Hand-over after the visit to the coatings laboratory.

They need a benchtop laboratory vacuum oven to dry and cure samples without air. Two dealers want the same thing, so plan on 300 a year.

A batch is two open trays, each 200 x 230 x 30 mm and up to 5 kg. The samples go to 250 °C, reached within 2.5 hours from cold. Staff want to see both trays without breaking the vacuum. One set temperature per batch is enough.

Their pump stands beside the oven and should bring it to 5 mbar. Shut off overnight, the oven may lose no more than 5 kPa in 12 hours. They also sweep with nitrogen. The regulator can be left at 34 kPa by mistake, and the chamber must then stay below 10 kPa over atmosphere.

Both hoses are 1/4 in bore. Power is a 240 V NEMA 6-15 outlet shared with other equipment, so we may draw 5 A at most.

The bench space is 510 mm wide, 620 mm high and 570 mm deep, over everything except hoses and cord, with the door shut. Two people carry the oven up a stair: 50 kg at most. The door has to swing back at least 150°, because trays are loaded from both sides.

It runs unattended. No outside surface may pass 70 °C, and a failed temperature control must not let the oven run away. They will ask for IEC 61010-2-010. Samples give off water and traces of solvent, never flammable quantities.

Factory cost should stay near 1,500 dollars.

We build it in our own sheet-metal and machine shop. The press brake cannot fold a deep U of cabinet size, and 300 a year will not pay for press dies.

## Design

**What the air does to a box**

The air sets the structure. On a 248 mm square opening it presses with 0.101 N/mm² x 248² = 6.2 kN, at every pump-down and with the metal hot. The trays weigh only 10 kg.

A tube would carry that load with a thinner wall. But two trays on shelves 75 mm apart make a stack 107 mm high, and in a 250 mm tube its corners have 13 mm left each side. Rails 12 mm wide leave 1 mm of that. The tube would have to grow, and its floor would be lost as a third warm surface. I choose a square chamber, 248 x 248 x 292 mm inside, in 5 mm stainless 304.

For the back, a plate held at its edges gives 0.308 x 0.101 x 248² / 5² = 77 MPa. The walls are worse near the open front, where no plate ties them. Treated as a free square ring, the corner sees pL²/12 over t²/6, or 124 MPa. That is a rough figure on the high side, since the back and the corner radii help. At 4 mm it would be 194 MPa, almost the cold proof strength, so 5 mm is the least.

Two folded halves make the four walls. Their seams lie 73 mm from the middle of roof and floor, close to where the bending moment passes through zero. The back is welded inside and outside. The rim gets 1 mm of extra stock and is milled after welding, because the seal needs one flat face.

**A door that doesn't hold the vacuum**

The staff want to see in, so the closure is glass. Fixed rigidly in the door, it would have to drag hinges and lock along as the seal settles, or load them with part of the 6.2 kN. Instead the glass floats on four rods, 2 mm inward and 3 mm outward. The air then pushes it straight through the silicone seal onto the chamber rim.

The toughened pane is 12 mm thick: 0.29 x 0.101 x 258² / 12² = 13.5 MPa. I allow 20 MPa, which 8 mm would exceed at 30 MPa.

Four springs, each compressed 10 mm at 5 N/mm, give 200 N to start the seal. They also make the relief valve. The seal's lip follows the glass for about 2.1 mm, so it opens at 4 x 5 x 12.1 = 242 N, or 4 kPa over the opening.

The lock holds only its share of the springs: 200 x 222 / 416 = 107 N, and 139 N with the glass fully lifted. One quarter-turn cam with a 27° ramp is enough. The hinge pins stand outside the door's edge, so the door folds back 180° onto a rubber strip. A second, heat-reflecting pane guards the hot glass, and door air rises between the two.

**Heat in, and heat kept in**

Heaters inside the chamber would need vacuum-tight leads and would stand in solvent vapour. I clamp them outside: nichrome ribbon on mica cards between thin 430 stainless sheets, one L-shaped heater for two walls. Each card has 6.07 m at 2.42 Ω/m, or 14.7 Ω. All four in series give 58.8 Ω, so 980 W and 4.1 A. The two heaters in parallel would take 16 A.

In vacuum the samples get heat mainly through the shelves, so these are aluminium 5052. They slide between welded rails.

The chamber has to hang in a cool cabinet. A continuous 3 mm flange round the mouth, 42 mm wide, would pass 16 x 1.03 x 0.003 / 0.042 = 1.2 W/K. Eight arms of 20 x 3 mm pass just under 0.2 W/K. Their bushes slide in slots in the front frame, which takes up weld scatter and growth. A thin sheet support carries the rear. About 96 mm of glass wool fills the space round the walls and 90 mm the space behind.

**The cool bay**

Controls beside the chamber would need about 100 mm more width: 557 mm against 510. They go underneath, below a galvanised deck at 104 mm, and breathe through slots in the rear panel.

Each gas line has a brass needle valve. The chamber and gauge side lies under the seat, so with the valve shut the stem packing cannot leak into the chamber overnight. Brass barbs take the 1/4 in hoses.

The cost aim and the single set temperature decide the control. A dial and a comparator on our own board replace a bought programmable controller. A thermocouple on the chamber floor drives a triac, and a second chip drops a relay if the temperature climbs past the ceiling. Both read the same thermocouple, so a separate thermostat with its own bulb on the right wall breaks both poles and needs a manual reset. Both poles are live, so each has a 6.3 A fuse.

**Making 300 a year**

Without press dies, most of the body is laser-cut and folded sheet. The cabinet's painted sheets are 1.2 mm DC01, powder coated. Its shell is too deep a U for our brake, so a top is spot welded onto two sides, and the whole is lowered over the chassis with 0.4 mm of play a side. Hinges and keeper are milled 6061; valves, lock and collar bushes are turned or milled from bar. Tubes are CNC bent. The endless door seal is the one piece that earns a mould. Glass, wool, gauge, thermometer, thermostat, switch, fittings and fasteners are bought.

The chamber is welded, faced, passivated and leak tested first, then dressed with its heaters and front frame. The control bay is built open on the base, and its tubes are tightened at the valves before the deck closes it. The chamber slides in from the front onto the tube ends. Then come hinges, seal and shelves, and the door, which is aligned on the seal from the front. The rest of the wool, the shell and the rear panel follow, then the electrical tests and the trim of the dial.

**Against the brief**

- Bench space: met with the door shut. 460 mm wide over the side screws, 561 high, and 511 deep from barb tips to lock hub, against 510, 620 and 570. The hub stands 24 mm ahead of the handle, the price of finger room at the lever.
- Mass: about 45 kg by adding up the modules, under 50, to be weighed. I had set myself 40.8 kg and miss that.
- Trays: met. The tighter place is the upper level, with 35 mm under the thermometer for 30 mm trays. Width between the rails is 224 mm for 200, and the shelves are 264 mm deep for 230. 5 kg, even all at mid-span, bends the 2 mm shelf with 50 x 224 / 4 = 2,800 N·mm over 176 mm³, or 16 MPa; 5052 holds about 50 MPa at 260 °C. Both trays show through a 212 mm window.
- 250 °C in 2.5 hours: to be tested. Heating about 16 kg of chamber and shelves by 230 K takes 1.9 MJ, or 32 minutes at 980 W before losses. I estimate 75 to 120 minutes to 275 °C when empty; loaded trays add to that, and how much in vacuum must be worked out.
- 70 °C outside: to be tested; I estimate 59 °C at the front frame.
- 5 A: met, rated at 4.2 A with the controls, 4.6 A at 264 V.
- 5 mbar and the overnight hold: to be tested. The wall near the rim needs measuring hot and under vacuum, because the estimated 124 MPa exceeds the 113 MPa or so that 304 holds at 280 °C. A finer stress sum must come first, and a thicker wall or a rib if it agrees.
- 10 kPa overpressure: to be tested. The glass lifts at about 4 kPa, but the flow past it is unproven.
- Door swing: met, 180° against 150°. Forcing the open door against its stop with some 100 N bends the sheets. That stays open: it needs a stay that stops it first.
- Hoses and plug: met, with 7.4 mm barbs for the 6.35 mm bore and a NEMA 6-15P.
- Water and solvent traces: not shown. The laboratory must name the solvents, to check silicone seal and brass valves.
- Control failure and IEC 61010-2-010: to be tested. An earth fault in a heater may stay below the fuses' current and overheat one wall until relay or thermostat acts. How hot it gets must be worked out; an earth-fault trip may be needed.
- Cost: not costed; parts and hours must be priced against the 1,500 dollars. Folded sheet, a single mould and the simple board serve it.

design.py (build123d, millimetres) builds the pieces and their assembly, and ends with product, the parts list, where each made piece names the folder of its shop programs. Its other words: bodies: what moves as one, the first standing still; joins: how the copies of a body hold; joints: a tree, each at 0 in the pose drawn; after: joints that move first; holds_by: the pair that keeps a setting, or hand, or load; lifts_off: kept on by its weight, or free to be pulled out; flexible: thin and springy; stops: copies that meet at the end of a range; followers: pushed along until they touch; springs: their two ends; order: each copy with the way it comes from, and how far; show: about six seconds of the product at work; comes_out: pulls right out; bends: pressed aside as the other moves; in_place: wound, tied or threaded where it sits; carries: the load of its use; yearly: how many are made in a year; spec: the ratings, loads, sizes and flows of such a product; turn: leaves its place by turning; tools: tool points with their payload; harnesses: wires and cables with their ends, holds and runs, cut to length. Part 1 of 5:

FILE: design.py
"""Benchtop vacuum oven, 18 L, 280 C, 240 V, 1000 W. The rear faces -y and the door +y; left is the operator's, +x."""
import math

from build123d import *


# ---- Cabinet
WIDTH, HEIGHT = 457, 561
DEPTH = 381  # rear lips to front face
SHEET = 1.2  # cabinet sheet; every fold has an inside radius of one thickness
INNER_W = WIDTH - 2 * SHEET
SHELL_PLAY, SHELL_HOLE = 0.4, 5  # a side and on top, for both coats and the brake's scatter; its screws' holes
CHASSIS_W, SHELL_TO = INNER_W - 2 * SHELL_PLAY, DEPTH - SHELL_PLAY
LIP, FLANGE = 20, 25  # folds of shell and base; of front frame and control panel
FOLD_END = 3  # where a fold stops short of the one that meets it
MITRE_GAP = 1.5
PAD_D, PAD_T = 36, 3
HEM_Z = 2  # lower edge of shell and rear panel
PADS = [(x, y) for x in (-206, 206) for y in (40, 355)]  # under the deck's legs
FLOOR_Z = PAD_T + SHEET
DECK_Z = 104  # top of the control bay's roof
DECK_HALF, DECK_FOOT, DECK_LEG, DECK_SKIRT = 225, 19, 40, 16
DECK_FROM, DECK_TO = 16, 353  # the legs' outer edges
DECK_STUDS = [(x, y) for x in (-214, 214) for y in (DECK_FROM + DECK_LEG / 2, DECK_TO - DECK_LEG / 2)]
FLANGE_Y = DEPTH - 18  # line of the fastenings in the front flanges
PANEL_STUDS = [(x, FLANGE_Y) for x in (-200, 0, 200)]
RECESS, RECESS_X, RECESS_Y = (96, 80, 20), -204, 130  # a pan for fuses and cut-out in the right side: sizes, and where its floor stands
RECESS_WINDOW, RECESS_RISE = (86, 52, 6), 10  # its opening in the shell, and how far that lies over its middle
RECESS_Z = FLOOR_Z + RECESS[1] / 2 + RECESS_RISE
RECESS_STUDS = [(RECESS_X - RECESS[2] / 2, RECESS_Y + s * 30) for s in (-1, 1)]
CHASSIS_STUDS = DECK_STUDS + PANEL_STUDS + RECESS_STUDS
FRAME_SCREWS = [(x, FLANGE_Y) for x in (-209, 209)]  # beside the chamber, where a driver reaches them
SIDE_SCREW_Z, SIDE_SCREW_Y = 13, (75, 185, 295)  # shell to base
FRAME_SIDE_SCREW = 150  # shell to front frame, above and below the chamber's axis
EARTH_STUDS = [(40, 90), (140, 150), (-170, 45)]  # for the cord, the chamber's lead and the shell's
SHELL_EARTH_AT = (-216, 48)  # inside the shell's rear lip
HEATER_GROMMET, SENSOR_GROMMET, EARTH_GROMMET = (-135, 82), (-20, 89), (150, 86)
GROMMET_HOLE = 12
MAINS_TIES = [(-170, 215, 25), (-195, 270, 0), (-135, 120, 0), (-140, 250, 0)]  # x, y, turn: mains and heater leads
SENSOR_TIES = [(12, 150, 0), (-25, 275, 30)]  # away from the mains
EARTH_TIE = (70, 125, 0)  # for the slack of the cord's earth core
TAP_PILOT, SMALL_PILOT, FINE_PILOT = 3.2, 2.8, 2.4  # for ST4.2, ST3.5 and ST2.9
M3_HOLE, SMALL_CLEAR, M4_CLEAR, M5_CLEAR = 3.2, 3.9, 4.5, 5.5  # clearance holes; the second is for ST3.5
CUT_PLAY, SLIP_PLAY = 0.1, 0.15  # a side, where a piece sits in a laser-cut opening, or slips through one
CLINCH_HOLE, STANDOFF_D = 4, 4.2  # for M4 clinch studs, and M3 clinch standoffs
WELD_NUT_T, WELD_NUT_SPIGOT = 3.5, (6, 0.65)  # DIN 929 M4
WASHER_T, LARGE_WASHER_T, TOOTHED_WASHER_T = {3: 0.5, 5: 1}, 1, 0.5  # ISO 7089 by thread; ISO 7093 and DIN 6797 for M4
NUT_T = {3: 2.4, 4: 3.2, 5: 4.7}  # ISO 4032 by thread
EARTH_RING_T, CHAMBER_EARTH_Z = 0.8, 33  # each ring terminal lies between two nuts; the chamber's over the deck
STUD_FLANGE = 0.8  # weld studs to ISO 13918
ENGRAVED = 0.3  # depth of a scale's ticks
BREAK = 0.3  # chamfer on machined ends and on the mouths of tapped and reamed holes

# ---- Rear panel
REAR_W, REAR_TO = 446, 554.5
REAR_T, REAR_HOOK = 1, 12  # its thickness, and how far its fold reaches under the base
REAR_SCREWS = [(k * 152.5, 547.5) for k in (-1, 0, 1)] + [(s * 216, 75 + k * 206) for s in (-1, 1) for k in range(3)]
VENT_L, VENT_W = 76.5, 6.4
VENTS = [(x, z) for x in (-94, 94) for z in (76.5, 94)]
CORD_Z, CORD_D = 50, 8
BUSHING_HOLE, BUSHING_FLATS, BUSHING_HEAD, BUSHING_HEAD_T = 14, 12.6, 17, 7.2
PORT_X, PORT_Z, PORT_HOLE = (111, 187.5), 47.5, 17  # vacuum, purge
PORT_MID = sum(PORT_X) / 2
PORT_SCREW_PITCH = 38
RATING_LABEL, RATING_LABEL_AT = (101.5, 57), (-144.5, 39.5)
PORT_LABEL, PORT_LABEL_Z, PORT_LABEL_SHIFT = (38, 12.5), 65.5, 2
LABEL_T = 0.2
CORD_WAY = [[-25, -210, 4], [-8, -160, 15], [10, -110, 30], [30, -60, 48]]
CORD_L, COIL_AT, COIL_R, COIL_TURNS = 1800, (15, -370), 92, 2.25  # the rest of the cord lies coiled on the bench
PLUG_W, PLUG_H, PLUG_BODY, PLUG_L, PLUG_RIBS = 30, 28, 26, 46, 5
PLUG_AT = (COIL_AT[0] + 2 * COIL_R, COIL_AT[1] - COIL_R, PLUG_H / 2)  # the middle of its face

# ---- Chamber
FRAME_H = HEIGHT - SHEET - SHELL_PLAY - DECK_Z
AXIS_Z = DECK_Z + FRAME_H / 2
CHAMBER, CHAMBER_DEEP, WALL, CORNER = 248, 292, 5, 14  # inside sizes, wall, inside corner; 77 MPa at full vacuum
HALF = CHAMBER / 2 + WALL
SEAM = 73  # from the middle of roof and floor, where the air's load doesn't bend them
BACK_LAP, RIM_STOCK = 1, 1  # the back's seat on the walls' ends; what is faced off the rim after welding
RIM_Y = DEPTH + 8
BACK_IN_Y = RIM_Y - CHAMBER_DEEP
BACK_Y = BACK_IN_Y - WALL
THROAT, THROAT_R, GASKET, GASKET_T, GASKET_PLAY = 334, 20, 380, 1, 2  # opening in the front frame, and the mica that closes it
COLLAR_FOOT, COLLAR_ARM, COLLAR_T = (170, 7), 20, 3  # a segment for each wall; their eight arms bear the door's springs, and pass 0.19 W/K to the frame
COLLAR_SLIDE, COLLAR_PLAY = 2, 0.8  # each way along and across the frame's slots, for the weldment's scatter and 0.63 of growth in the heat
COLLAR_BUSH, COLLAR_BUSH_FLANGE = (8, 4.2, 2.5), (16, 1)  # 0.14 longer than mica and coated frame, which slide under its flange
COLLAR_Y = DEPTH - SHEET - GASKET_T
COLLAR_REACH, COLLAR_SPREAD = 178, 90
COLLAR_SCREWS = [p for a in (COLLAR_REACH, -COLLAR_REACH) for p in ((-COLLAR_SPREAD, a), (COLLAR_SPREAD, a), (a, -COLLAR_SPREAD), (a, COLLAR_SPREAD))]
STUB_RISE, STUB_L, STUB_D, STUB_SPIGOT = 95, 21, 11, 8
SUPPORT_STUDS = [(x, -112) for x in (-45, 45)]  # from the chamber's axis
SUPPORT_NECK, SUPPORT_IN, SUPPORT_OUT, SUPPORT_FOOT = 65, 160, 205, 21
SUPPORT_SCREWS = [(s * (SUPPORT_IN + SUPPORT_OUT) / 2, BACK_Y - 13) for s in (-1, 1)]
SEAL_CUSHION, SEAL_LIP_T, SEAL_LIP_L, SEAL_FLARE = 4.5, 1.5, 7, 18  # body over the rim; the lip's thickness, length and angle
SEAL_STAND = SEAL_CUSHION + SEAL_LIP_T  # the glass's springs lay the lip flat
SEAL_SKIRT, SEAL_SKIRT_T = 9, 4
SHELF_W, SHELF_L, SHELF_T, SHELF_LIP = 245, 264, 2, 14  # with room to grow in the heat while the walls bow in
SHELF_LEVELS, SHELF_ROUND = (-50, 25), 5  # rails' tops, from the axis; the shelf's corners clear the back's weld
RAIL_L, RAIL_LEG, RAIL_T, RAIL_FROM, RAIL_GAP = 196, 12, 1.5, 24, 2.6
RAIL_AHEAD, RAIL_FLARE, RAIL_FLARE_L = 25, 30, 10  # the shelf lands on the lower rails first; angle and length of the lead-ins
THERMOMETER_Y, THERMOMETER_RISE, THERMOMETER_D = 378, 84, 44
POST_Y, POST_D, POST_END, POST_EYE = 356, 10, 9, 4.2
POST_L, POST_DRILL = CHAMBER / 2 - THERMOMETER_RISE + POST_END, POST_END + 3

# ---- Heaters and insulation
HEATER_Y, HEATER_L, HEATER_REACH = BACK_Y + 2, 276, 110  # rear edge, length, free edges past a wall's middle
CARD_T, RIBBON_W, RIBBON_T = 0.5, 3, 0.15  # a mica card for each wall, and the nichrome ribbon wound round it
PASS_L, WINDING_FROM = 208, 21  # 29 passes, 6.07 m, give 14.7 ohms a card, 29.4 a heater
PASS_PITCHES = [5] * 3 + [11] * 6 + [5] * 3 + [14] * 3 + [5] * 3 + [12] * 4 + [5] * 7  # wide round the middle studs; close where back and window draw heat
WINDING = [(-(-1) ** k * PASS_L / 2, WINDING_FROM + sum(PASS_PITCHES[:k])) for k in range(len(PASS_PITCHES) + 1)]
LAYERS = (0.4, 0.4, CARD_T + 2 * RIBBON_T, 0.4, 0.5)  # liner, mica, wound card, mica, sheath
HEATER_OUT, CARD_MID = HALF + sum(LAYERS), HALF + sum(LAYERS[:2]) + LAYERS[2] / 2
HEATER_HEM, HEM_PLAY = 4, 0.4  # the liner's edges, folded back over the sheath with room to slide on
TAB_U, TAB_W, TAB_OUT, EAR_OUT, EAR_W = 100, 6, 17, 8, 20  # nickel tabs, and the mica ears on both sides of them
STRIP_END = 85  # where tabs and bridge end under the ribbon, from a wall's middle
BRACE_U, BRACE_W, BRACE_H, BRACE_END = 55, 20, 10, 9
BRACE_STAGGER, BRACE_HOLE = 7, 6.5  # the middle studs stand in the winding's gaps, their slots 4.4 from the ribbon; the holes let the wall grow
BRACE_HOLES = (BRACE_END - HEATER_L / 2, BRACE_STAGGER, HEATER_L / 2 - BRACE_END)
PACKER_W = 14  # mica as thick as the ribbon, which evens the stack out under the end studs
DISC_SPRING, DISC_HIGH = (12, 5.2, 0.5), 0.6  # 0.9 high when free, 350 N as fitted: the nut is turned 135 degrees past its touch
STUD_L, STUD_HOLE = 12, 7  # weld studs, and their holes in the chamber support
HEATER_SLOT = 8  # it clears the studs' flanges while the wall grows under the heater
BATT_HALF, BATT_TOP, BATT_FRONT = INNER_W / 2, HEIGHT - 2 * SHEET, DEPTH - FLANGE - 0.2
BATT_Y = (SHEET, 30, 70, BACK_Y - SHEET)  # faces of the three batts behind the chamber
FRONT_BATT, BATT_NOTCH, BATT_SLIT = 384, 16, 7  # the notches clear nuts, studs and stubs, the slits tubes and wires

# ---- Heater connections and sensor; places behind the chamber are (x, z) from its axis
SENSOR_U, SENSOR_V = -80, HEATER_L / 2 - BRACE_STAGGER  # thermocouple and cut-out read the wall, by studs through the two end cards: floor and right
SENSOR_Y, SENSOR_STUD_L = HEATER_Y + SENSOR_V, 8
SENSOR_OUT = HALF + STUD_FLANGE + NUT_T[3]  # lug and clip lie between two nuts, clear of the sheath
PORCELAIN_Z, PORCELAIN, PORCELAIN_FLOOR = 40, (30, 22, 17), 8  # porcelain block: over the deck, sizes, thickness under its screw
POLE_PITCH, POLE, POLE_Z, POLE_BORE, POLE_SCREWS = 16, (6, 16, 7), 9, 3.5, 9  # its brass terminals
POLE_X = [HEATER_GROMMET[0] + s * POLE_PITCH / 2 for s in (-1, 1)]
NICKEL_D, NICKEL_BEND, NICKEL_LAP = 2, 5, 4  # tails and links: wire, bend radius, end past a tab's middle
SPADE_L, SPADE_T, SPADE_W, SPADE_BLEND = 9, 0.4 * NICKEL_D, 1.96 * NICKEL_D, 1.2 * NICKEL_D  # their ends, hammered flat for spot welds
SLEEVE_D, SLEEVE_BORE, BARE = 3.2, 2.2, 12  # their glass sleeving, and the bare length at each end
LINK_SLEEVE = (5, 4)  # the link's sleeve is wider, to pass over a flat end
NICKEL_RISE = SHEET + POLE_Z - (POLE_BORE - NICKEL_D) / 2  # off the back wall
TAIL_OUT = CARD_MID + (CARD_T + SPADE_T) / 2
TAIL_END, TAIL_JOG = DECK_Z + PORCELAIN_Z + 1 - AXIS_Z, -112
LONG_TAIL_WAY = [(-TAIL_OUT, NICKEL_LAP - TAB_U), (-TAIL_OUT, TAIL_JOG), (POLE_X[0], TAIL_JOG + POLE_X[0] + TAIL_OUT), (POLE_X[0], TAIL_END)]
SHORT_TAIL_WAY = [(NICKEL_LAP - TAB_U, -TAIL_OUT), (POLE_X[1], -TAIL_OUT), (POLE_X[1], TAIL_END)]
TOP_LINK_WAY = [(TAB_U - NICKEL_LAP, TAIL_OUT), (TAIL_OUT, TAIL_OUT), (TAIL_OUT, TAB_U - NICKEL_LAP)]
PROBE_D, PROBE_BEND, PROBE_RISE, LUG_T, LUG_L = 3, 10, 2.2, 1, 20  # mineral-insulated cable, and its ring lug
SEAL_POT_D, SEAL_POT_L, SEAL_POT_Z = 6, 25, DECK_Z + 6  # where its leads begin, on the cool side of the wool
PROBE_Y, PROBE_Z = BACK_Y - SHEET - PROBE_D / 2, AXIS_Z - SENSOR_OUT - PROBE_RISE
PROBE_WAY = [(SENSOR_U, SENSOR_Y - LUG_L, PROBE_Z), (SENSOR_U, BACK_Y - 13, PROBE_Z),
             (SENSOR_GROMMET[0], PROBE_Y, PROBE_Z), (SENSOR_GROMMET[0], PROBE_Y, SEAL_POT_Z)]
CLIP_Z, CLIP_T, CLIP_W, CLIP_SCREW = AXIS_Z - HALF - 22, 0.5, 10, 9  # its clip on the chamber support
CUTOUT_U, CUTOUT_BODY, CUTOUT_PITCH, CUTOUT_TAP = -16, (44, 36, 30), 28, 6  # the cut-out: its place in the recess, its sizes, its two M4 holes
CUTOUT_TABS, CUTOUT_SPINDLE, CUTOUT_SEAT, CUTOUT_HOLE = (24, 16), (6, 10), 4, 8  # from input to output and from pole to pole; its spindle
CUTOUT_SWEEP, CUTOUT_TICKS = 270, (15, 6, 3)  # 50 to 330 C in steps of 20: count, inner radius and length
RESET_DROP, RESET_BUTTON = 13, (5, 7)
BULB_D, BULB_L, CAPILLARY_D, CAPILLARY_BEND = 5, 65, 1.5, 8
BULB_CLIP_L, BULB_OFF, BULB_GRIP = 50, 9, 0.04  # its clip: length, the bulb's distance from the stud
BULB_X, BULB_Z, CUTOUT_Y = -SENSOR_OUT - CLIP_T - (BULB_D - BULB_GRIP) / 2, AXIS_Z + SENSOR_U - BULB_OFF, RECESS_Y - CUTOUT_U
CAPILLARY_X, CAPILLARY_Z = RECESS_X + CUTOUT_BODY[2] - 6, DECK_Z - 14  # where it leaves the cut-out, and its way under the deck
CAPILLARY_WAY = [(BULB_X, SENSOR_Y - BULB_L / 2, BULB_Z), (BULB_X, CUTOUT_Y, BULB_Z), (BULB_X, CUTOUT_Y, CAPILLARY_Z),
                 (CAPILLARY_X, CUTOUT_Y, CAPILLARY_Z), (CAPILLARY_X, CUTOUT_Y, RECESS_Z + CUTOUT_BODY[1] / 2)]
GROMMETS = [HEATER_GROMMET, SENSOR_GROMMET, EARTH_GROMMET, (BULB_X, CUTOUT_Y)]

# ---- Door
DOOR, DOOR_T, DOOR_DEEP = 427, 1.5, 36
DOOR_Y = DEPTH + 6 + DOOR_DEEP  # outer face
WINDOW, WINDOW_R, BEZEL, BEZEL_R, BEZEL_LAP, BEZEL_SCREW = 216, 16, 260, 8, 2, 123
BEZEL_SCREWS = [p for a in (-BEZEL_SCREW, BEZEL_SCREW) for b in (-75, 75) for p in ((a, b), (b, a))]
PANE, PANE_T = 230, 4  # guards the hot glass; door air rises between them and keeps it under 60 C
PANE_EDGING, PANE_EDGING_L = (1, 0.15, 5), 210  # wall, squeeze and lap
SPACER_T, SPACER_HOLE = PANE_T + 2 * PANE_EDGING[0], PANE + 3
DOOR_VENTS, DOOR_VENT_WEB = 4, 12  # cooling slots, top and bottom
DOOR_PLAY = 0.4  # a side, round liner and stile, for the pan's coat and the scatter of brake and saw
LINER, LINER_T, LINER_DEEP, LINER_GAP = DOOR - 2 * (DOOR_T + DOOR_PLAY), 1, 14, 60  # the gap lets cam and keeper through
LINER_SCREW_IN, LINER_SCREWS = 8, [(0, -120), (0, 120), (90, -190), (90, 190), (270, -190), (270, 190)]  # from the door's back; side and place along it
GLASS, GLASS_T = 284, 12
GLASS_Y = RIM_Y + SEAL_STAND
EDGING_T, EDGING_SQUEEZE, EDGING_LAP, RETAINER_L = 1.5, 0.3, 6, 250
CARRIER, CARRIER_HOLE, CARRIER_T = 324, 270, 2
CARRIER_Y = GLASS_Y - EDGING_T
RETAINER_SCREW, RETAINER_PITCH = 154, 220
ROD_AT, ROD_D, ROD_NECK, ROD_TAP, ROD_HOLE = 152, 10, 8, 11, 9  # the holes let the hot carrier grow
FLOAT_IN, FLOAT_OUT = 2, 3  # the glass's float: it follows the seal, and lifts off it to vent 4 kPa of overpressure
RODS = [(a * ROD_AT, b * ROD_AT) for a in (-1, 1) for b in (-1, 1)]
SPRING_D, SPRING_WIRE, SPRING_COILS, SPRING_FREE = 14, 1.6, 6, 38  # 5 N/mm, 50 N as fitted
SPRING_L = DOOR_Y - DOOR_T - CARRIER_Y
ROD_L = SPRING_L + CARRIER_T + FLOAT_IN
BUFFER = (400, 8, 2)  # a rubber strip on the door's side, which meets the shell at 180 degrees
HINGE_OFF = (WIDTH - DOOR) / 4 + BUFFER[2] / 2
HINGE_X, HINGE_Y = -DOOR / 2 - HINGE_OFF, DEPTH + 15
HINGE_LEVELS, LEAF_H, BLOCK_H, KNUCKLE = (-150, 150), 50, 66, 12
HINGE_PIN_L, HINGE_PINS_IN, PIN_NOSE = 35, (15, 20), 4  # the lower pin stands higher, and is found first
BLOCK_SCREWS, BLOCK_SCREW_IN, LEAF_SCREWS = (-12, -54), 15, (28, 44)
SUNK_HEAD, SET_PLAY = 11.2, 1  # ISO 10642 M5; how far hinges and keeper can be set each way, with their tapped bars
BLOCK_TOE, BLOCK_FOOT, BLOCK_FILLET, TOE_ROUND = 23, 4.5, 3, 1
STILE_HOLE, LEAF_HOLE = (12.5, 10), (10, 8)  # blind threads: depth of drill and tap
BAR, HINGE_BAR_L, KEEPER_BAR_L = (30, 8), 436, 240  # flat bars that back the front frame at the hinges and the keeper
BAR_X = CHASSIS_W / 2 - 2 * SHEET - SET_PLAY - BAR[0] / 2
STILE = (12, 18)  # a bar that carries the hinges' pull to the door's top and bottom
DOWEL_HOLE, PIN_HOLE = 5.97, (max(HINGE_PINS_IN) + 2, max(HINGE_PINS_IN) + 1)  # press fit for a 6 mm dowel; depth of drill and reamer
HINGE_BUSH_D, HINGE_BUSH_FLANGE, BUSH_HOLE = 8, 1, (20, 15)  # its seat is H7; depth of drill and reamer
LOCK_X, LOCK_FLANGE, LOCK_BARREL, LOCK_FLATS = 174, 3, 20, 14.5
LOCK_THREAD, LOCK_THREAD_L, LOCK_BORE, SPINDLE_D, LOCK_PIN = 16, 9, 10, 9.94, 3  # M16x1; spring pins ISO 8752
LOCK_PLATE, LOCK_PLATE_T = (38, 90, 9), 4  # width, height and corner
LOCK_Y = DOOR_Y + LOCK_PLATE_T
HUB_D, HUB_L, LEVER_L = 20, 44, 75  # the lever passes 28 over the bezel, for a gloved hand
WAVE_WASHER, WAVE_HIGH = (16, 10.2, 0.2), 0.8  # 1.23 high when free, 30 N as fitted
WAVE_SEAT_D, WAVE_SEAT = 16.5, 0.6  # its recess: under the lock's pull the hub lands on the flange, and spares it
LEVER_D, LEVER_FOOT, LEVER_TAPER = 12, 11, 22
LEVER_THREAD, LEVER_PITCH, LEVER_STUD, LEVER_RELIEF, LEVER_RELIEF_L = 8, 1.25, 11, 6.2, 2.5  # its stud
LEVER_TURN = 45  # locked, it slants down toward the window, which leaves the fingers room beside the handle
LEVER_SEAT, LEVER_SEAT_D, LEVER_HOLE = 8, 11.5, (15, 13)  # spot face from the axis, and across; depth of drill and tap
HUB_Z = WAVE_SEAT - LOCK_FLANGE - WAVE_HIGH  # on its wave washer; the lock's sizes run inward from the lock plate's face
STOP_PIN_Z, CAM_PIN_Z, CAM_Z, CAM_T, CAM_R = 18, 25, 29, 13, 24
LEVER_Z, NOTCH_Z = HUB_Z - HUB_L + HUB_D / 2, STOP_PIN_Z - 2
CAM_HUB, CAM_HUB_Z, RAMP_FROM = 18, LOCK_BARREL, 10  # the ramp starts so far from the axis
CAM_DWELL, CAM_LEAD, CAM_SLOPE = 15, 75, 27  # degrees: half the flat, leading edge, ramp; it gathers the door from 10 mm
RAMP_TURN = (CAM_DWELL + CAM_LEAD) / 2
RAMP_Z = CAM_Z + CAM_R * math.sin(math.radians(RAMP_TURN - CAM_DWELL)) * math.tan(math.radians(CAM_SLOPE))
KEEPER_X, KEEPER_W, KEEPER_H, KEEPER_PITCH, KEEPER_PIN_L = 204, 10, 36, 22, 18
KEEPER_PIN_Y = LOCK_Y - CAM_Z + 3
KEEPER_OUT = KEEPER_PIN_Y - DEPTH + 7
HANDLE_X, HANDLE_L, HANDLE_OUT, HANDLE_FOOT = 209, DOOR - 6, 27, 8
HANDLE_SECTION = (15, 4, 22)  # widths of foot, web and finger lip
HANDLE_SCREW_IN, HANDLE_SCREWS = 9.5, (-180, -60, 60, 180)

# ---- Controls and plumbing
PANEL_H = DECK_Z - SHEET - FLOOR_Z
PANEL_Z, PANEL_IN = FLOOR_Z + PANEL_H / 2, DEPTH - SHEET
TUBE_D, TUBE_WALL, TUBE_BEND = 6, 1, 15  # stock tube nearest to 1/4 in
NIPPLE_D, NIPPLE_L, NIPPLE_THREAD, NIPPLE_RELIEF = 10, 10, 8, 8.6  # compression ends for 6 mm tube, M10x1, ISO 8434-1 series LL
SOCKET, SOCKET_D, SOCKET_MOUTH = 5.5, TUBE_D + 0.1, 7.5  # their tube stop and 24 degree cone
SOCKET_CONE = (SOCKET_MOUTH - SOCKET_D) / 2 / math.tan(math.radians(12))
RISER_Y, CROSS_Z = (43, 33), 70  # the chamber tubes' way down, and the purge tube's way across the bay
G_8, G_8_PITCH = 9.73, 0.907
G_4, G_4_PITCH = 13.16, 1.337  # G1/4
NPT_D, NPT_PITCH, NPT_TAPER, NPT_SMALL_END = 13.72, 1.411, 1 / 16, 13.25  # 1/4 NPT to ASME B1.20.1
BARB_HEX, BARB_HEX_L, BARB_TAIL, BARB_BORE = 14, 5, 25, 4.7
BARB_CREST, BARB_ROOT = 7.4, 6.4  # for hose of 1/4 in bore
BARBS, BARB_PITCH, BARB_LAND, BARB_GROOVE = 4, 4.5, 0.3, 0.8
BARB_THREAD, BARB_RUN_OUT, BARB_IN = 14, 3, 7.5
TAPE_T, TAPE_L = 0.8, 5  # only the tape that stands out of the thread is drawn
BRACKET_T, BRACKET_EDGE, BRACKET_DROP, BRACKET_FOLD = 1.5, 16, 24, 12  # edge and drop run from the ports' axes
COUPLING_HEX, COUPLING_L, COUPLING_THREAD = 19, 32, 12
VALVE_SQUARE, VALVE_L, VALVE_NECK = 22, 44, 16  # a valve's sizes run outward from the panel's back
LINE_PORT_Z, SEAT_Z, GAUGE_PORT_Z, PORT_DRILL, PORT_TAP = -12, -17, -27, 10, 7
NECK_D, BOX_D, STEM_THREAD, STEM_TAP_Z = 14, 10, 8, -6.5  # M14x1, stuffing box, M8x1 and where it ends
SEAT_D, STEM_D, STEM_END, VALVE_LIFT = 4, 5.96, 35, 5
BOX_Z, GLAND_L, GLAND_BORE, PACKING_L = 8, 3, 6.1, 4  # floor of the stuffing box and what lies in it
STEM_THREAD_Z = (STEM_TAP_Z + 1.5, BOX_Z - VALVE_LIFT)
NUT_HEX, NUT_DEEP, NUT_CAP, NUT_BORE, NUT_RELIEF = 18, 9, 2.5, 6.2, (14.3, 2)  # packing nut
ELBOW_OFF, ELBOW_L, ELBOW_SHANK = 27, 16, 22  # long elbows, which leave a spanner room beside the valve
STRAIGHT_IN, STRAIGHT_L = 6, 17  # the connector in the valve's end: screwed in, and standing out
VALVE_X = [x - VALVE_SQUARE for x in PORT_X]
STUBS = [(VALVE_X[0], STUB_RISE), (-VALVE_X[0], -STUB_RISE)]  # vacuum high, purge low in the far corner
GAUGE_D, GAUGE_DEEP, GAUGE_STUD, GAUGE_STUD_L, GAUGE_NECK, GAUGE_THREAD = 62, 26, 20, 14, 8, 11
CONNECTOR_L, GAUGE_IN = 26, 10
GAUGE_TIP, GAUGE_TIP_L, GAUGE_WASHER = 5, 2, (9.5, 5.2, 1.5)  # G1/4 gauge connection to EN 837-1
CLAMP_L, CLAMP_W, CLAMP_HOLE = 76, 30, 21  # behind the gauge
CLAMP_DRAW = 1  # the clamp stands off the case's back, so that its nuts draw the bezel against the panel
CLAMP_H = GAUGE_DEEP + CLAMP_DRAW
GAUGE_FACE_Z, THERMOMETER_FACE_Z, CASE_RIM = -1, -5, 2  # where the instruments' scales lie in their cases
KNOB_H, KNOB_SEAT, KNOB_SCREW_Z, KNOB_SCREW_L, SHAFT_FLAT, FLAT_L = 17, 12, 8.5, 10, 1.5, 7
KNOB_D, KNOB_BORE, SKIRT_D, SKIRT_H, KNOB_RECESS = 28, 6, 36, 3, 14
KNOB_HOLE = (KNOB_SEAT + 1, KNOB_SEAT + 0.4)  # depth of drill and reamer
FLUTES, FLUTE_D, FLUTE_AT = 8, 8, 16.5
MARK_AT, MARK_L, MARK_W, MARK_DEEP = 8, 8, 1.5, 0.4
DIAL_X, DIAL_D, DIAL_T, DIAL_SWEEP = -VALVE_X[0], 58, 1, 300
TICKS, TICK_FROM, TICK_W = ((21, 4), (11, 7)), 20, 0.4  # count and length
LAMP_X, LAMP_RISES = -47, (18, 0, -18)  # power, heat, safety, on the board's low-voltage end
SWITCH_X, SWITCH_CUT, SWITCH_DEEP, SWITCH_PIVOT, SWITCH_TILT = -202, (30.2, 22.2), 17, 1.1, 8
SWITCH_ROWS, SWITCH_POLES = (0, 10), 11  # its tabs: output and input, and from pole to pole
BOARD_X, BOARD, BOARD_T, BOARD_HOLES, STANDOFF_L = -112, (140, 80), 1.6, (128, 68), 12
BOARD_Y = DEPTH - STANDOFF_L
BLADE_W, BLADE_T, BLADE_L = 6.3, 0.8, 9  # push-on tabs to IEC 61210
TAB_PITCH, TAB_LEGS, TAB_H = 14, 5.08, 10  # those on the board
FUSES = [(28, s * 12) for s in (1, -1)]  # in the recess
FUSE_D, FUSE_L, FUSE_CAP = 5.2, 20, 5  # cartridges to IEC 60127-2
HOLDER_D, HOLDER_FLATS, HOLDER_THREAD, HOLDER_L, HOLDER_RIM = 12, 11, 9, 28, (15, 2)  # M12x1
HOLDER_TABS, FUSE_SEAT, CARRIER_STEM = 8, 25, (8, 10)  # between its tabs; depth of the far contact; its cap's stem, M8x0.75
BOARD_TABS = {name: (-62, (k - 1.5) * TAB_PITCH) for k, name in enumerate(("LINE", "NEUTRAL", "SAFETY", "HEATER"))}  # on the board
SENSOR_TERMINAL, TRIAC_AT = (48, -34), (-24, 23)  # on the board
TRIAC_PINS, TRIAC_SCREW_Z, TRIAC_TAB_T = [(4.7, -2.54), (9.7, 0), (4.7, 2.54)], 20, 1.3  # TO-220, its legs set forward and apart for creepage
SINK_L, SINK_H, SINK_WEB, SINK_SCREWS, SINK_HOLE = 30, 40, 6, 22, (9, 7.5)  # about 13 K/W for the triac's 4 W; M3 holes: depth of drill and tap
FINS, FIN_L, FIN_T = 6, 17, 1.6
POT_HOLE, LAMP_HOLE = 7.3, 5.4  # in the panel, for an M7 bush and 5 mm lamps
POT_H, POT_SHAFT = STANDOFF_L - SHEET, 15
POT_PINS, LED_PITCH = [(k * 2.5, -7.5) for k in (1, 0, -1)], 2.54
TRIMMER_DROP, TRIMMER_HOLE = 23, 4  # under the knob, where a screwdriver reaches it through dial plate and panel
TRIMMER_PINS = [(LED_PITCH, 0), (0, LED_PITCH), (-LED_PITCH, 0)]
LED_HOLE, LEG_HOLE, TAB_HOLE = 0.9, 1.1, 1.4  # in the board
SINK_FEET = [(TRIAC_AT[0] - SINK_WEB / 2, TRIAC_AT[1] + s * SINK_SCREWS / 2) for s in (-1, 1)]

UP, DOWN = (Align.CENTER, Align.CENTER, Align.MIN), (Align.CENTER, Align.CENTER, Align.MAX)


def placed(origin, way, across, spin=0):
    """The place whose z points along way and whose x along across, then spun about z."""
    return Location(Plane(origin, x_dir=across, z_dir=way)) * Rot(0, 0, spin)


def rearward(x, y, z, spin=0):
    return placed((x, y, z), (0, -1, 0), (1, 0, 0), spin)


def forward(x, y, z, spin=0):
    return placed((x, y, z), (0, 1, 0), (-1, 0, 0), spin)


def sideways(side, x, y, z):
    return placed((x, y, z), (side, 0, 0), (0, 1, 0))


def downward(x, y, z):
    return placed((x, y, z), (0, 0, -1), (1, 0, 0))


def outline(*corners):
    """A face through corners (u, v) or (u, v, radius)."""
    points = [c[:2] for c in corners]
    if sum(a[0] * b[1] - b[0] * a[1] for a, b in zip(points, points[1:] + points[:1])) < 0:
        points.reverse()
    with BuildSketch() as face:
        Polygon(*points, align=None)
        for u, v, radius in (c for c in corners if len(c) == 3):
            fillet(face.vertices().sort_by_distance((u, v, 0))[0], radius)
    return face.sketch


def span(u0, u1, v0, v1):
    """A rectangle by its edges."""
    return outline((u0, v0), (u1, v0), (u1, v1), (u0, v1))


def folded(points, t, radius=None):
    """The section of a sheet with square folds: one face follows the points, and the metal lies to their left."""
    radius = radius or t
    ways = [(Vector(b) - Vector(a)).normalized() for a, b in zip(points, points[1:])]
    lefts = [Vector(-w.Y, w.X) * t for w in ways]
    near, far = [], []
    for k, p in enumerate(points):
        q = sum(lefts[max(k - 1, 0):k + 1], Vector(p))
        if k in (0, len(ways)):
            near.append(p)
            far.append((q.X, q.Y))
        else:
            outside = ways[k - 1].cross(ways[k]).Z > 0
            near.append((*p, radius + t if outside else radius))
            far.append((q.X, q.Y, radius if outside else radius + t))
    return outline(*near, *reversed(far))


def square_ring(outer, outer_r, inner, inner_r):
    with BuildSketch() as ring:
        RectangleRounded(outer, outer, outer_r)
        RectangleRounded(inner, inner, inner_r, mode=Mode.SUBTRACT)
    return ring.sketch


def flatted_hole(d, flats):
    """For a threaded bush with two flats."""
    with BuildSketch() as hole:
        Circle(d / 2 + SLIP_PLAY)
        Rectangle(flats + 2 * SLIP_PLAY, 2 * d, mode=Mode.INTERSECT)
    return hole.sketch


def profile(*corners):
    """Half the section of a round piece, as (r, z)."""
    return Plane.XZ * outline(*corners)


def lead_in(d):
    """The room of the chamfer on a hole that runs from z = 0 downward."""
    with BuildPart() as cone:
        revolve(profile((0, 0), (d / 2 + BREAK, 0), (d / 2, -BREAK), (0, -BREAK)), Axis.Z)
    return cone.part


def drilled(d, under, drill_depth, depth):
    """The room of a blind hole from z = 0 downward: drilled so much under d, with the drill's point, then tapped or reamed to depth."""
    r = round(d - under, 1) / 2
    with BuildPart() as hole:
        revolve(profile((0, 0), (d / 2 + BREAK, 0), (d / 2, -BREAK), (d / 2, -depth), (r, -depth), (r, -drill_depth), (0, -drill_depth - 0.6 * r)), Axis.Z)
    return hole.part


def hexagon(flats, z0, z1):
    """Hexagon bar with both ends chamfered."""
    r = flats / 2 - 0.15
    with BuildPart() as bar:
        with BuildSketch(Plane.XY.offset(z0)):
            RegularPolygon(flats / 2, 6, major_radius=False)
        extrude(amount=z1 - z0)
        revolve(profile((0, z0), (r, z0), (1.2 * r, z0 + 0.1 * r), (1.2 * r, z1 - 0.1 * r), (r, z1), (0, z1)), Axis.Z, mode=Mode.INTERSECT)
    return bar.part


def nipple():
    """Compression end for 6 mm tube, M10x1, with a 24 degree seat; its mouth is on z = 0."""
    r, relief, socket = NIPPLE_D / 2, NIPPLE_RELIEF / 2, SOCKET_D / 2
    with BuildPart() as end:
        revolve(profile((SOCKET_MOUTH / 2, 0), (relief, 0), (r, relief - r), (r, -NIPPLE_THREAD), (relief, -NIPPLE_THREAD), (relief, -NIPPLE_L),
                        (SEAT_D / 2, -NIPPLE_L), (SEAT_D / 2, -SOCKET), (socket, -SOCKET), (socket, -SOCKET_CONE)), Axis.Z)
    return end.part


def swept(way, bend, d, bore=0, short=0):
    """Wire or tube along a centre line, its corners bent, ending so far short of both ends. Origin: the line's first end."""
    points = [Vector(p) - Vector(way[0]) for p in way]
    start, end = points[1].normalized(), (points[-2] - points[-1]).normalized()
    with BuildPart() as rod:
        with BuildLine() as path:
            FilletPolyline(start * short, *points[1:-1], points[-1] + end * short, radius=bend)
        with BuildSketch(Plane(start * short, z_dir=start)):
            Circle(d / 2)
            if bore:
                Circle(bore / 2, mode=Mode.SUBTRACT)
        sweep(path=path.line)
    return rod.part


def pan(width, height, deep, t):
    """A sheet with its outer face on z = 0 and four flanges folded to +z; the corners are relieved."""
    with BuildPart() as tray:
        for plane, across, along in ((Plane.XZ, width / 2, height / 2), (Plane.YZ, height / 2, width / 2)):
            extrude(plane * folded([(-across, deep), (-across, 0), (across, 0), (across, deep)], t), along - 2 * t, both=True)
            for s in (-1, 1):
                extrude(plane * span(s * across, s * (across - t), 2 * t + 0.5, deep), along - t - 0.2, both=True)
    return tray.part


# ---- Cabinet
# The shell is too deep a U for the brake: its top is spot welded onto folds of the two sides
SHELL_SCREWS = [(y, SIDE_SCREW_Z) for y in SIDE_SCREW_Y] + [(FLANGE_Y, z) for z in (PANEL_Z, AXIS_Z - FRAME_SIDE_SCREW, AXIS_Z + FRAME_SIDE_SCREW)]


def make_shell_left():
    """Origin: the outer rear corner, on the bench."""
    top = HEIGHT - SHEET
    lip_from, lip_to, mitre = HEM_Z + 2 * SHEET, top - 2 * SHEET, LIP - 2 * SHEET
    fold_to = DEPTH - FLANGE - 1
    with BuildPart() as side:
        extrude(Plane.YZ * outline((2 * SHEET, lip_from), (4 * SHEET, HEM_Z), (SHELL_TO, HEM_Z), (SHELL_TO, top), (fold_to + 1.5, top),
                                   (fold_to + 1.5, lip_to - 1), (fold_to, lip_to - 1), (fold_to, lip_to), (2 * SHEET, lip_to)), -SHEET)
        extrude(Plane.XY.offset(lip_from) * folded([(-LIP, 0), (0, 0), (0, LIP)], SHEET), lip_to - lip_from)
        for z, way in ((lip_from, 1), (lip_to, -1)):  # mitres
            extrude(Plane.XZ * outline((-2 * SHEET, z), (-LIP, z), (-LIP, z + way * mitre)), -SHEET, mode=Mode.SUBTRACT)
        extrude(Plane.XZ.offset(-FOLD_END) * folded([(0, top - LIP), (0, top), (-LIP, top)], SHEET), FOLD_END - fold_to)
        with BuildSketch(Plane.XZ):
            with Locations(*[(x - WIDTH / 2, z) for x, z in REAR_SCREWS if x > WIDTH / 2 - LIP]):
                Circle(TAP_PILOT / 2)
        extrude(amount=-SHEET, mode=Mode.SUBTRACT)
        with BuildSketch(Plane.YZ):
            with Locations(*SHELL_SCREWS):
                Circle(SHELL_HOLE / 2)
        extrude(amount=-SHEET, mode=Mode.SUBTRACT)
    return side.part


def make_shell_right():
    with BuildPart() as side:
        add(make_shell_left())
        mirror(about=Plane.YZ, mode=Mode.REPLACE)
        with BuildSketch(Plane.YZ):
            with Locations((RECESS_Y, RECESS_Z)):
                RectangleRounded(*RECESS_WINDOW)
        extrude(amount=SHEET, mode=Mode.SUBTRACT)
    return side.part


def make_shell_top():
    """Origin: the middle of the outer rear edge."""
    half, mitre = INNER_W / 2 - SHEET - MITRE_GAP / math.sqrt(2), LIP - 2 * SHEET
    with BuildPart() as top:
        extrude(span(-INNER_W / 2, INNER_W / 2, FOLD_END, SHELL_TO), -SHEET)
        extrude(Plane.YZ * folded([(LIP, 0), (0, 0), (0, -LIP)], SHEET), half, both=True)
        for s in (-1, 1):  # mitres
            extrude(Plane.XZ * outline((s * half, -2 * SHEET), (s * half, -LIP), (s * (half - mitre), -LIP)), -SHEET, mode=Mode.SUBTRACT)
        with BuildSketch(Plane.XZ):
            with Locations(*[(x, z - HEIGHT) for x, z in REAR_SCREWS if z > HEIGHT - LIP]):
                Circle(TAP_PILOT / 2)
        extrude(amount=-SHEET, mode=Mode.SUBTRACT)
    return top.part


def make_base():
    """Origin: the middle of the underside's rear edge."""
    half, rear, front = CHASSIS_W / 2, WIDTH / 2 - LIP - 3, CHASSIS_W / 2 - FOLD_END
    with BuildPart() as base:
        extrude(Plane.XZ.offset(-DECK_FROM) * folded([(-half, LIP), (-half, 0), (half, 0), (half, LIP)], SHEET), DECK_FROM - DECK_TO)
        extrude(Plane.YZ * folded([(0, LIP), (0, 0), (LIP, 0)], SHEET), rear, both=True)
        extrude(span(-front, front, DECK_TO, DEPTH - 1), SHEET)
        for s in (-1, 1):  # ears that close the rear corners
            extrude(span(s * (rear + 1.5), s * front, 2 * SHEET, DECK_FROM), SHEET)
        with Locations(*CHASSIS_STUDS, *EARTH_STUDS):
            Hole(CLINCH_HOLE / 2)
        with BuildSketch(Plane.YZ):
            with Locations(*[(y, SIDE_SCREW_Z - PAD_T) for y in SIDE_SCREW_Y]):
                Circle(TAP_PILOT / 2)
        extrude(amount=half, both=True, mode=Mode.SUBTRACT)
    return base.part


def make_pad():
    with BuildPart() as pad:
        Cylinder(PAD_D / 2, PAD_T, align=UP)
    return pad.part


def make_deck():
    """Roof of the control bay, on four legs. Origin: over the base's, level with the feet."""
    high, toe, flat = DECK_Z - FLOOR_Z, DECK_HALF - DECK_FOOT, DECK_HALF - FOLD_END
    section = [(toe, 0), (DECK_HALF, 0), (DECK_HALF, high), (-DECK_HALF, high), (-DECK_HALF, 0), (-toe, 0)]
    y0, y1, sill = DECK_FROM + DECK_LEG, DECK_TO - DECK_LEG, high - DECK_SKIRT
    with BuildPart() as deck:
        extrude(Plane.XZ.offset(-DECK_FROM) * folded(section, SHEET), DECK_FROM - DECK_TO)
        extrude(Plane.YZ * outline((y0, 0), (y1, 0), (y1, sill, 8), (y0, sill, 8)), DECK_HALF, both=True, mode=Mode.SUBTRACT)  # service openings
        extrude(Plane.XY.offset(high) * span(-flat, flat, FOLD_END, DEPTH - 1), -SHEET)
        with BuildSketch():
            with Locations(*DECK_STUDS):
                Circle(M4_CLEAR / 2)
        extrude(amount=SHEET, mode=Mode.SUBTRACT)
        with BuildSketch(Plane.XY.offset(high)):
            for (x, _), y in zip(STUBS, RISER_Y):
                with Locations((x, 0)):
                    SlotCenterToCenter(2 * y, TUBE_D + 4, rotation=90)
            with Locations(*GROMMETS):
                Circle(GROMMET_HOLE / 2)
            with Locations(*FRAME_SCREWS):
                Circle(M4_CLEAR / 2)
            with Locations(*SUPPORT_SCREWS):
                Circle(TAP_PILOT / 2)
        extrude(amount=-SHEET, mode=Mode.SUBTRACT)
    return deck.part


def make_service_recess():
    """Stands on the base, its flanges toward the shell. Origin: behind its floor, opposite the middle of the shell's opening."""
    count, start, length = CUTOUT_TICKS
    with BuildPart() as recess:
        add(Pos(0, -RECESS_RISE) * pan(*RECESS, SHEET))
        with BuildSketch():
            with Locations(*FUSES):
                add(flatted_hole(HOLDER_D, HOLDER_FLATS))
            with Locations((CUTOUT_U, 0), (CUTOUT_U, -RESET_DROP)):
                Circle(CUTOUT_HOLE / 2)
            with Locations((CUTOUT_U, 0)), GridLocations(CUTOUT_PITCH, 0, 2, 1):
                Circle(M4_CLEAR / 2)
        extrude(amount=SHEET, mode=Mode.SUBTRACT)
        with BuildSketch(Plane.XY.offset(SHEET)):
            with Locations((CUTOUT_U, 0)), PolarLocations(start, count, 90 - CUTOUT_SWEEP / 2, CUTOUT_SWEEP, endpoint=True):
                Rectangle(length, TICK_W, align=(Align.MIN, Align.CENTER))
        extrude(amount=-ENGRAVED, mode=Mode.SUBTRACT)
        with BuildSketch(Plane.XZ):
            with Locations(*[(RECESS_Y - y, RECESS_X - x) for x, y in RECESS_STUDS]):
                Circle(M4_CLEAR / 2)
        extrude(amount=RECESS[1], mode=Mode.SUBTRACT)
    return recess.part


HINGE_SCREWS = [(HINGE_X + BLOCK_SCREW_IN, level + z) for level in HINGE_LEVELS for z in BLOCK_SCREWS]
KEEPER_SCREWS = [(KEEPER_X, s * KEEPER_PITCH / 2) for s in (-1, 1)]


def collar_slots():
    """Each runs square to its wall. The lower one at each side fits its bush, and carries the chamber."""
    with BuildSketch() as slots:
        for x, z in COLLAR_SCREWS:
            play = SLIP_PLAY if z == -COLLAR_SPREAD else COLLAR_PLAY
            with Locations((x, z)):
                SlotCenterToCenter(2 * COLLAR_SLIDE, COLLAR_BUSH[0] + 2 * play, rotation=90 if abs(z) == COLLAR_REACH else 0)
    return slots.sketch


def make_front_frame():
    with BuildPart() as frame:
        add(pan(CHASSIS_W, FRAME_H, FLANGE, SHEET))
        with BuildSketch():
            RectangleRounded(THROAT, THROAT, THROAT_R)
            add(collar_slots())
            for places, d in ((HINGE_SCREWS, 5), (KEEPER_SCREWS, 4)):
                with Locations(*places):
                    Circle(d / 2 + SET_PLAY)
        extrude(amount=SHEET, mode=Mode.SUBTRACT)
        with BuildSketch(Plane.YZ):
            with Locations(*[(s * FRAME_SIDE_SCREW, DEPTH - FLANGE_Y) for s in (-1, 1)]):
                Circle(TAP_PILOT / 2)
        extrude(amount=WIDTH / 2, both=True, mode=Mode.SUBTRACT)
        with BuildSketch(Plane.XZ):
            with Locations(*[(x, DEPTH - y) for x, y in FRAME_SCREWS]):
                Circle(M4_CLEAR / 2)
        extrude(amount=HEIGHT / 2, mode=Mode.SUBTRACT)
    return frame.part

def make_control_panel():
    with BuildPart() as panel:
        add(pan(CHASSIS_W, PANEL_H, FLANGE, SHEET))
        with BuildSketch():
            Circle(GAUGE_D / 2 + 0.5)
            with Locations(*[(x, 0) for x in VALVE_X]):
                Circle(NECK_D / 2 + CUT_PLAY)  # valve necks M14x1
            with Locations((DIAL_X, 0)):
                Circle(POT_HOLE / 2)
            with Locations((DIAL_X, -TRIMMER_DROP)):
                Circle(TRIMMER_HOLE / 2)
            with Locations(*[(LAMP_X, z) for z in LAMP_RISES]):
                Circle(LAMP_HOLE / 2)
            with Locations((SWITCH_X, 0)):
                Rectangle(*SWITCH_CUT, rotation=90)
            with Locations((BOARD_X, 0)), GridLocations(*BOARD_HOLES, 2, 2):
                Circle(STANDOFF_D / 2)
        extrude(amount=SHEET, mode=Mode.SUBTRACT)
        with BuildSketch(Plane.YZ):
            with Locations((0, DEPTH - FLANGE_Y)):
                Circle(TAP_PILOT / 2)
        extrude(amount=WIDTH / 2, both=True, mode=Mode.SUBTRACT)
        for places, d, way in ((PANEL_STUDS, M4_CLEAR, 1), (FRAME_SCREWS, TAP_PILOT, -1)):
            with BuildSketch(Plane.XZ):
                with Locations(*[(x, DEPTH - y) for x, y in places]):
                    Circle(d / 2)
            extrude(amount=way * PANEL_H, mode=Mode.SUBTRACT)
    return panel.part


PORT_SCREWS = [(PORT_MID + s * PORT_SCREW_PITCH / 2, PORT_Z) for s in (-1, 1)]


def make_rear_panel():
    """Its folded lower edge hooks under the base. Origin: on the bench under the middle of its inner face."""
    with BuildPart() as panel:
        extrude(Plane.YZ * folded([(REAR_TO, REAR_T), (HEM_Z, REAR_T), (HEM_Z, -REAR_HOOK)], REAR_T), REAR_W / 2, both=True)
        fillet(panel.edges().filter_by(Axis.Z).group_by(Axis.Y)[-1] + panel.edges().filter_by(Axis.Y).group_by(Axis.Z)[0], 1)
        with BuildSketch():
            with Locations((0, CORD_Z)):
                Circle(BUSHING_HOLE / 2)
                Rectangle(BUSHING_HOLE + 1, BUSHING_FLATS, mode=Mode.INTERSECT)
            with Locations(*VENTS):
                SlotOverall(VENT_L, VENT_W)
            with Locations(*REAR_SCREWS):
                Circle(M4_CLEAR / 2)
            with Locations(*[(x, PORT_Z) for x in PORT_X]):
                Circle(PORT_HOLE / 2)
            with Locations(*PORT_SCREWS):
                Circle(SMALL_CLEAR / 2)
        extrude(amount=REAR_T, mode=Mode.SUBTRACT)
    return panel.part


def label(size):
    with BuildPart() as film:
        with BuildSketch():
            RectangleRounded(*size, 1.6)
        extrude(amount=LABEL_T)
    return film.part


def make_rating_label():
    return label(RATING_LABEL)


def make_port_label():
    return label(PORT_LABEL)


# ---- Chamber
def make_chamber_half(deep=CHAMBER_DEEP):
    """One side wall with a long and a short leg. Origin: on the axis, at the back."""
    with BuildPart() as half:
        extrude(folded([(-SEAM, -HALF), (HALF, -HALF), (HALF, HALF), (SEAM, HALF)], WALL, CORNER), deep)
    return half.part


def make_chamber_back():
    """The inside fillet weld fuses its narrow seat, and a second weld fills the outside corner: a throat of 6 in all."""
    with BuildPart() as back:
        with BuildSketch():
            RectangleRounded(CHAMBER + 2 * BACK_LAP, CHAMBER + 2 * BACK_LAP, CORNER + BACK_LAP)
            with Locations(*STUBS):
                Circle(STUB_SPIGOT / 2 + CUT_PLAY, mode=Mode.SUBTRACT)
        extrude(amount=WALL)
    return back.part


def make_chamber_collar():
    """One of four segments: two radial arms on a narrow foot, which a jig holds against the wall for welding. Origin: on the chamber's axis."""
    screws, (long, wide) = COLLAR_SCREWS[:2], COLLAR_FOOT
    with BuildPart() as collar:
        with BuildSketch():
            add(span(-long / 2, long / 2, HALF, HALF + wide))
            for screw in screws:
                SlotCenterPoint(Vector(screw) / 2, screw, COLLAR_ARM)
            Rectangle(2 * HALF, 2 * HALF, mode=Mode.SUBTRACT)
        extrude(amount=COLLAR_T)
        with Locations(*screws):
            Hole((WELD_NUT_SPIGOT[0] + CUT_PLAY) / 2)
    return collar.part


def make_collar_bush():
    """Its screw clamps it on the collar's arm. Origin: on the arm."""
    d, bore, length = COLLAR_BUSH
    with BuildPart() as bush:
        Cylinder(d / 2, length, align=UP)
        with Locations((0, 0, length)):
            Cylinder(COLLAR_BUSH_FLANGE[0] / 2, COLLAR_BUSH_FLANGE[1], align=UP)
        Hole(bore / 2)
    return bush.part


def make_collar_gasket():
    """Parts the collar from the frame, and covers the wool round the chamber's mouth."""
    with BuildPart() as gasket:
        extrude(square_ring(GASKET, THROAT_R, 2 * (HALF + GASKET_PLAY), CORNER + WALL + GASKET_PLAY), GASKET_T)
        extrude(collar_slots(), GASKET_T, mode=Mode.SUBTRACT)
    return gasket.part


def make_chamber_stub():
    with BuildPart() as stub:
        Cylinder(STUB_SPIGOT / 2, WALL, align=DOWN)
        Cylinder(STUB_D / 2, STUB_L - NIPPLE_L, align=UP)
        Hole(SEAT_D / 2)
        add(Pos(0, 0, STUB_L) * nipple())
    return stub.part


def make_chamber_support():
    """A thin A-frame from the back wall to the deck. Origin: on the deck, under the wall's face."""
    axis = AXIS_Z - DECK_Z
    top, waist, knee = axis + SUPPORT_STUDS[0][1] + 12, axis - HALF - 12, 14
    with BuildPart() as support:
        extrude(outline((0, top), (SUPPORT_NECK, top, 5), (SUPPORT_NECK, waist, 10), (SUPPORT_OUT, knee + 6, 5), (SUPPORT_OUT, 5),
                        (SUPPORT_IN, 5), (SUPPORT_IN, knee, 5), (SUPPORT_NECK - 15, waist - 20, 10), (0, waist - 20)), SHEET)
        extrude(Plane.YZ.offset(SUPPORT_IN) * folded([(0, SUPPORT_FOOT), (0, 0), (6, 0)], SHEET), SUPPORT_OUT - SUPPORT_IN)
        mirror(about=Plane.YZ)
        with Locations(*[(x, axis + z) for x, z in SUPPORT_STUDS]):
            Hole(STUD_HOLE / 2)
        with Locations((HEATER_GROMMET[0], PORCELAIN_Z), (SENSOR_GROMMET[0] + CLIP_SCREW, CLIP_Z - DECK_Z)):
            Hole(FINE_PILOT / 2)
        with BuildSketch(Plane.XZ):
            with Locations(*[(x, BACK_Y - y) for x, y in SUPPORT_SCREWS]):
                Circle(M4_CLEAR / 2)
        extrude(amount=-SHEET, mode=Mode.SUBTRACT)
    return support.part


def make_shelf_rail():
    """One carries the shelf; a second, upside down, keeps it from tipping. Both ends flare. Origin: where wall and running face meet, at half length."""
    end = Plane.XY.offset(RAIL_L / 2) * span(2 * RAIL_T + 0.5, RAIL_LEG, -RAIL_T, 0)
    fold = Axis((0, -2 * RAIL_T, RAIL_L / 2), (1, 0, 0))
    with BuildPart() as rail:
        extrude(folded([(RAIL_LEG, 0), (0, 0), (0, -RAIL_LEG)], RAIL_T), RAIL_L / 2 - 2 * RAIL_T)
        extrude(end, -2 * RAIL_T)
        revolve(end, fold, RAIL_FLARE)
        extrude(end.rotate(fold, RAIL_FLARE), RAIL_FLARE_L)
        mirror(about=Plane.XY)
    return rail.part


def make_shelf():
    """The rear edge is folded up and the front edge down. Origin: the middle of the underside's rear edge."""
    with BuildPart() as shelf:
        extrude(Plane.YZ * folded([(3 * SHELF_T, 0), (SHELF_L - SHELF_T, 0), (SHELF_L - SHELF_T, SHELF_T - SHELF_LIP)], SHELF_T), SHELF_W / 2, both=True)
        extrude(Plane.YZ * folded([(0, SHELF_LIP), (0, 0), (SHELF_LIP, 0)], SHELF_T), CHAMBER / 2 - RAIL_LEG - 2, both=True)
        lips, sides = shelf.edges().filter_by(Axis.Y).group_by(Axis.Z), shelf.edges().filter_by(Axis.Z).group_by(Axis.X)
        fillet([*lips[0], *lips[-1], *(sides[0] + sides[-1]).group_by(Axis.Y)[0]], SHELF_ROUND)
    return shelf.part


def make_door_seal():
    """An angle over the rim, drawn free. Its lip flares outward, so that the air presses it on the glass. Origin: on the axis, level with the rim."""
    straight, wall, out = CHAMBER / 2 - CORNER, CORNER + WALL, CORNER + WALL + SEAL_SKIRT_T
    along, across = (Vector(1, 0).rotate(Axis.Z, a) for a in (SEAL_FLARE, SEAL_FLARE + 90))
    tip = Vector(CORNER + SEAL_LIP_T, SEAL_CUSHION) + along * SEAL_LIP_L
    crest = tip + across * SEAL_LIP_T
    heel = crest - along * ((crest.X - CORNER) / along.X)
    section = Pos(straight, straight) * profile((CORNER, 0), (wall, 0), (wall, -SEAL_SKIRT), (out, -SEAL_SKIRT, 1), (out, SEAL_CUSHION, 1), (CORNER + SEAL_LIP_T, SEAL_CUSHION, 0.5),
                                                (tip.X, tip.Y, 0.5), (crest.X, crest.Y, 0.5), (heel.X, heel.Y, 1))
    with BuildPart() as quarter:
        extrude(section, 2 * straight, dir=(0, -1, 0))
        revolve(section, Axis((straight, straight, 0), (0, 0, 1)), 90)
    with BuildPart() as seal:
        with PolarLocations(0, 4):
            add(quarter.part)
    return seal.part


def make_thermometer_post():
    """Hangs from the roof; z points down. The eye for the stem vents the screw's hole."""
    with BuildPart() as post:
        Cylinder(POST_D / 2, POST_L, align=UP)
        chamfer(post.edges().group_by(Axis.Z)[-1], 0.5)
        with Locations((0, 0, POST_L - POST_END)):
            Cylinder(POST_EYE / 2, 2 * POST_D, rotation=(90, 0, 0), mode=Mode.SUBTRACT)
        add(Pos(0, 0, POST_L) * drilled(4, 0.7, POST_DRILL, POST_END), mode=Mode.SUBTRACT)
    return post.part


# ---- Heaters: each covers two walls. Origin: on the chamber's axis, at the rear edge.
def layer_walls(k):
    """For each wall the plane of a layer's inner face, and the way along that plane's normal that points outward."""
    inner = HALF + sum(LAYERS[:k])
    return (Plane.XZ.offset(-inner), -1), (Plane.YZ.offset(inner), 1)


WALL_STUDS = [(s * BRACE_U, HEATER_L / 2 + s * v) for s in (-1, 1) for v in BRACE_HOLES] + [(SENSOR_U, SENSOR_V)]
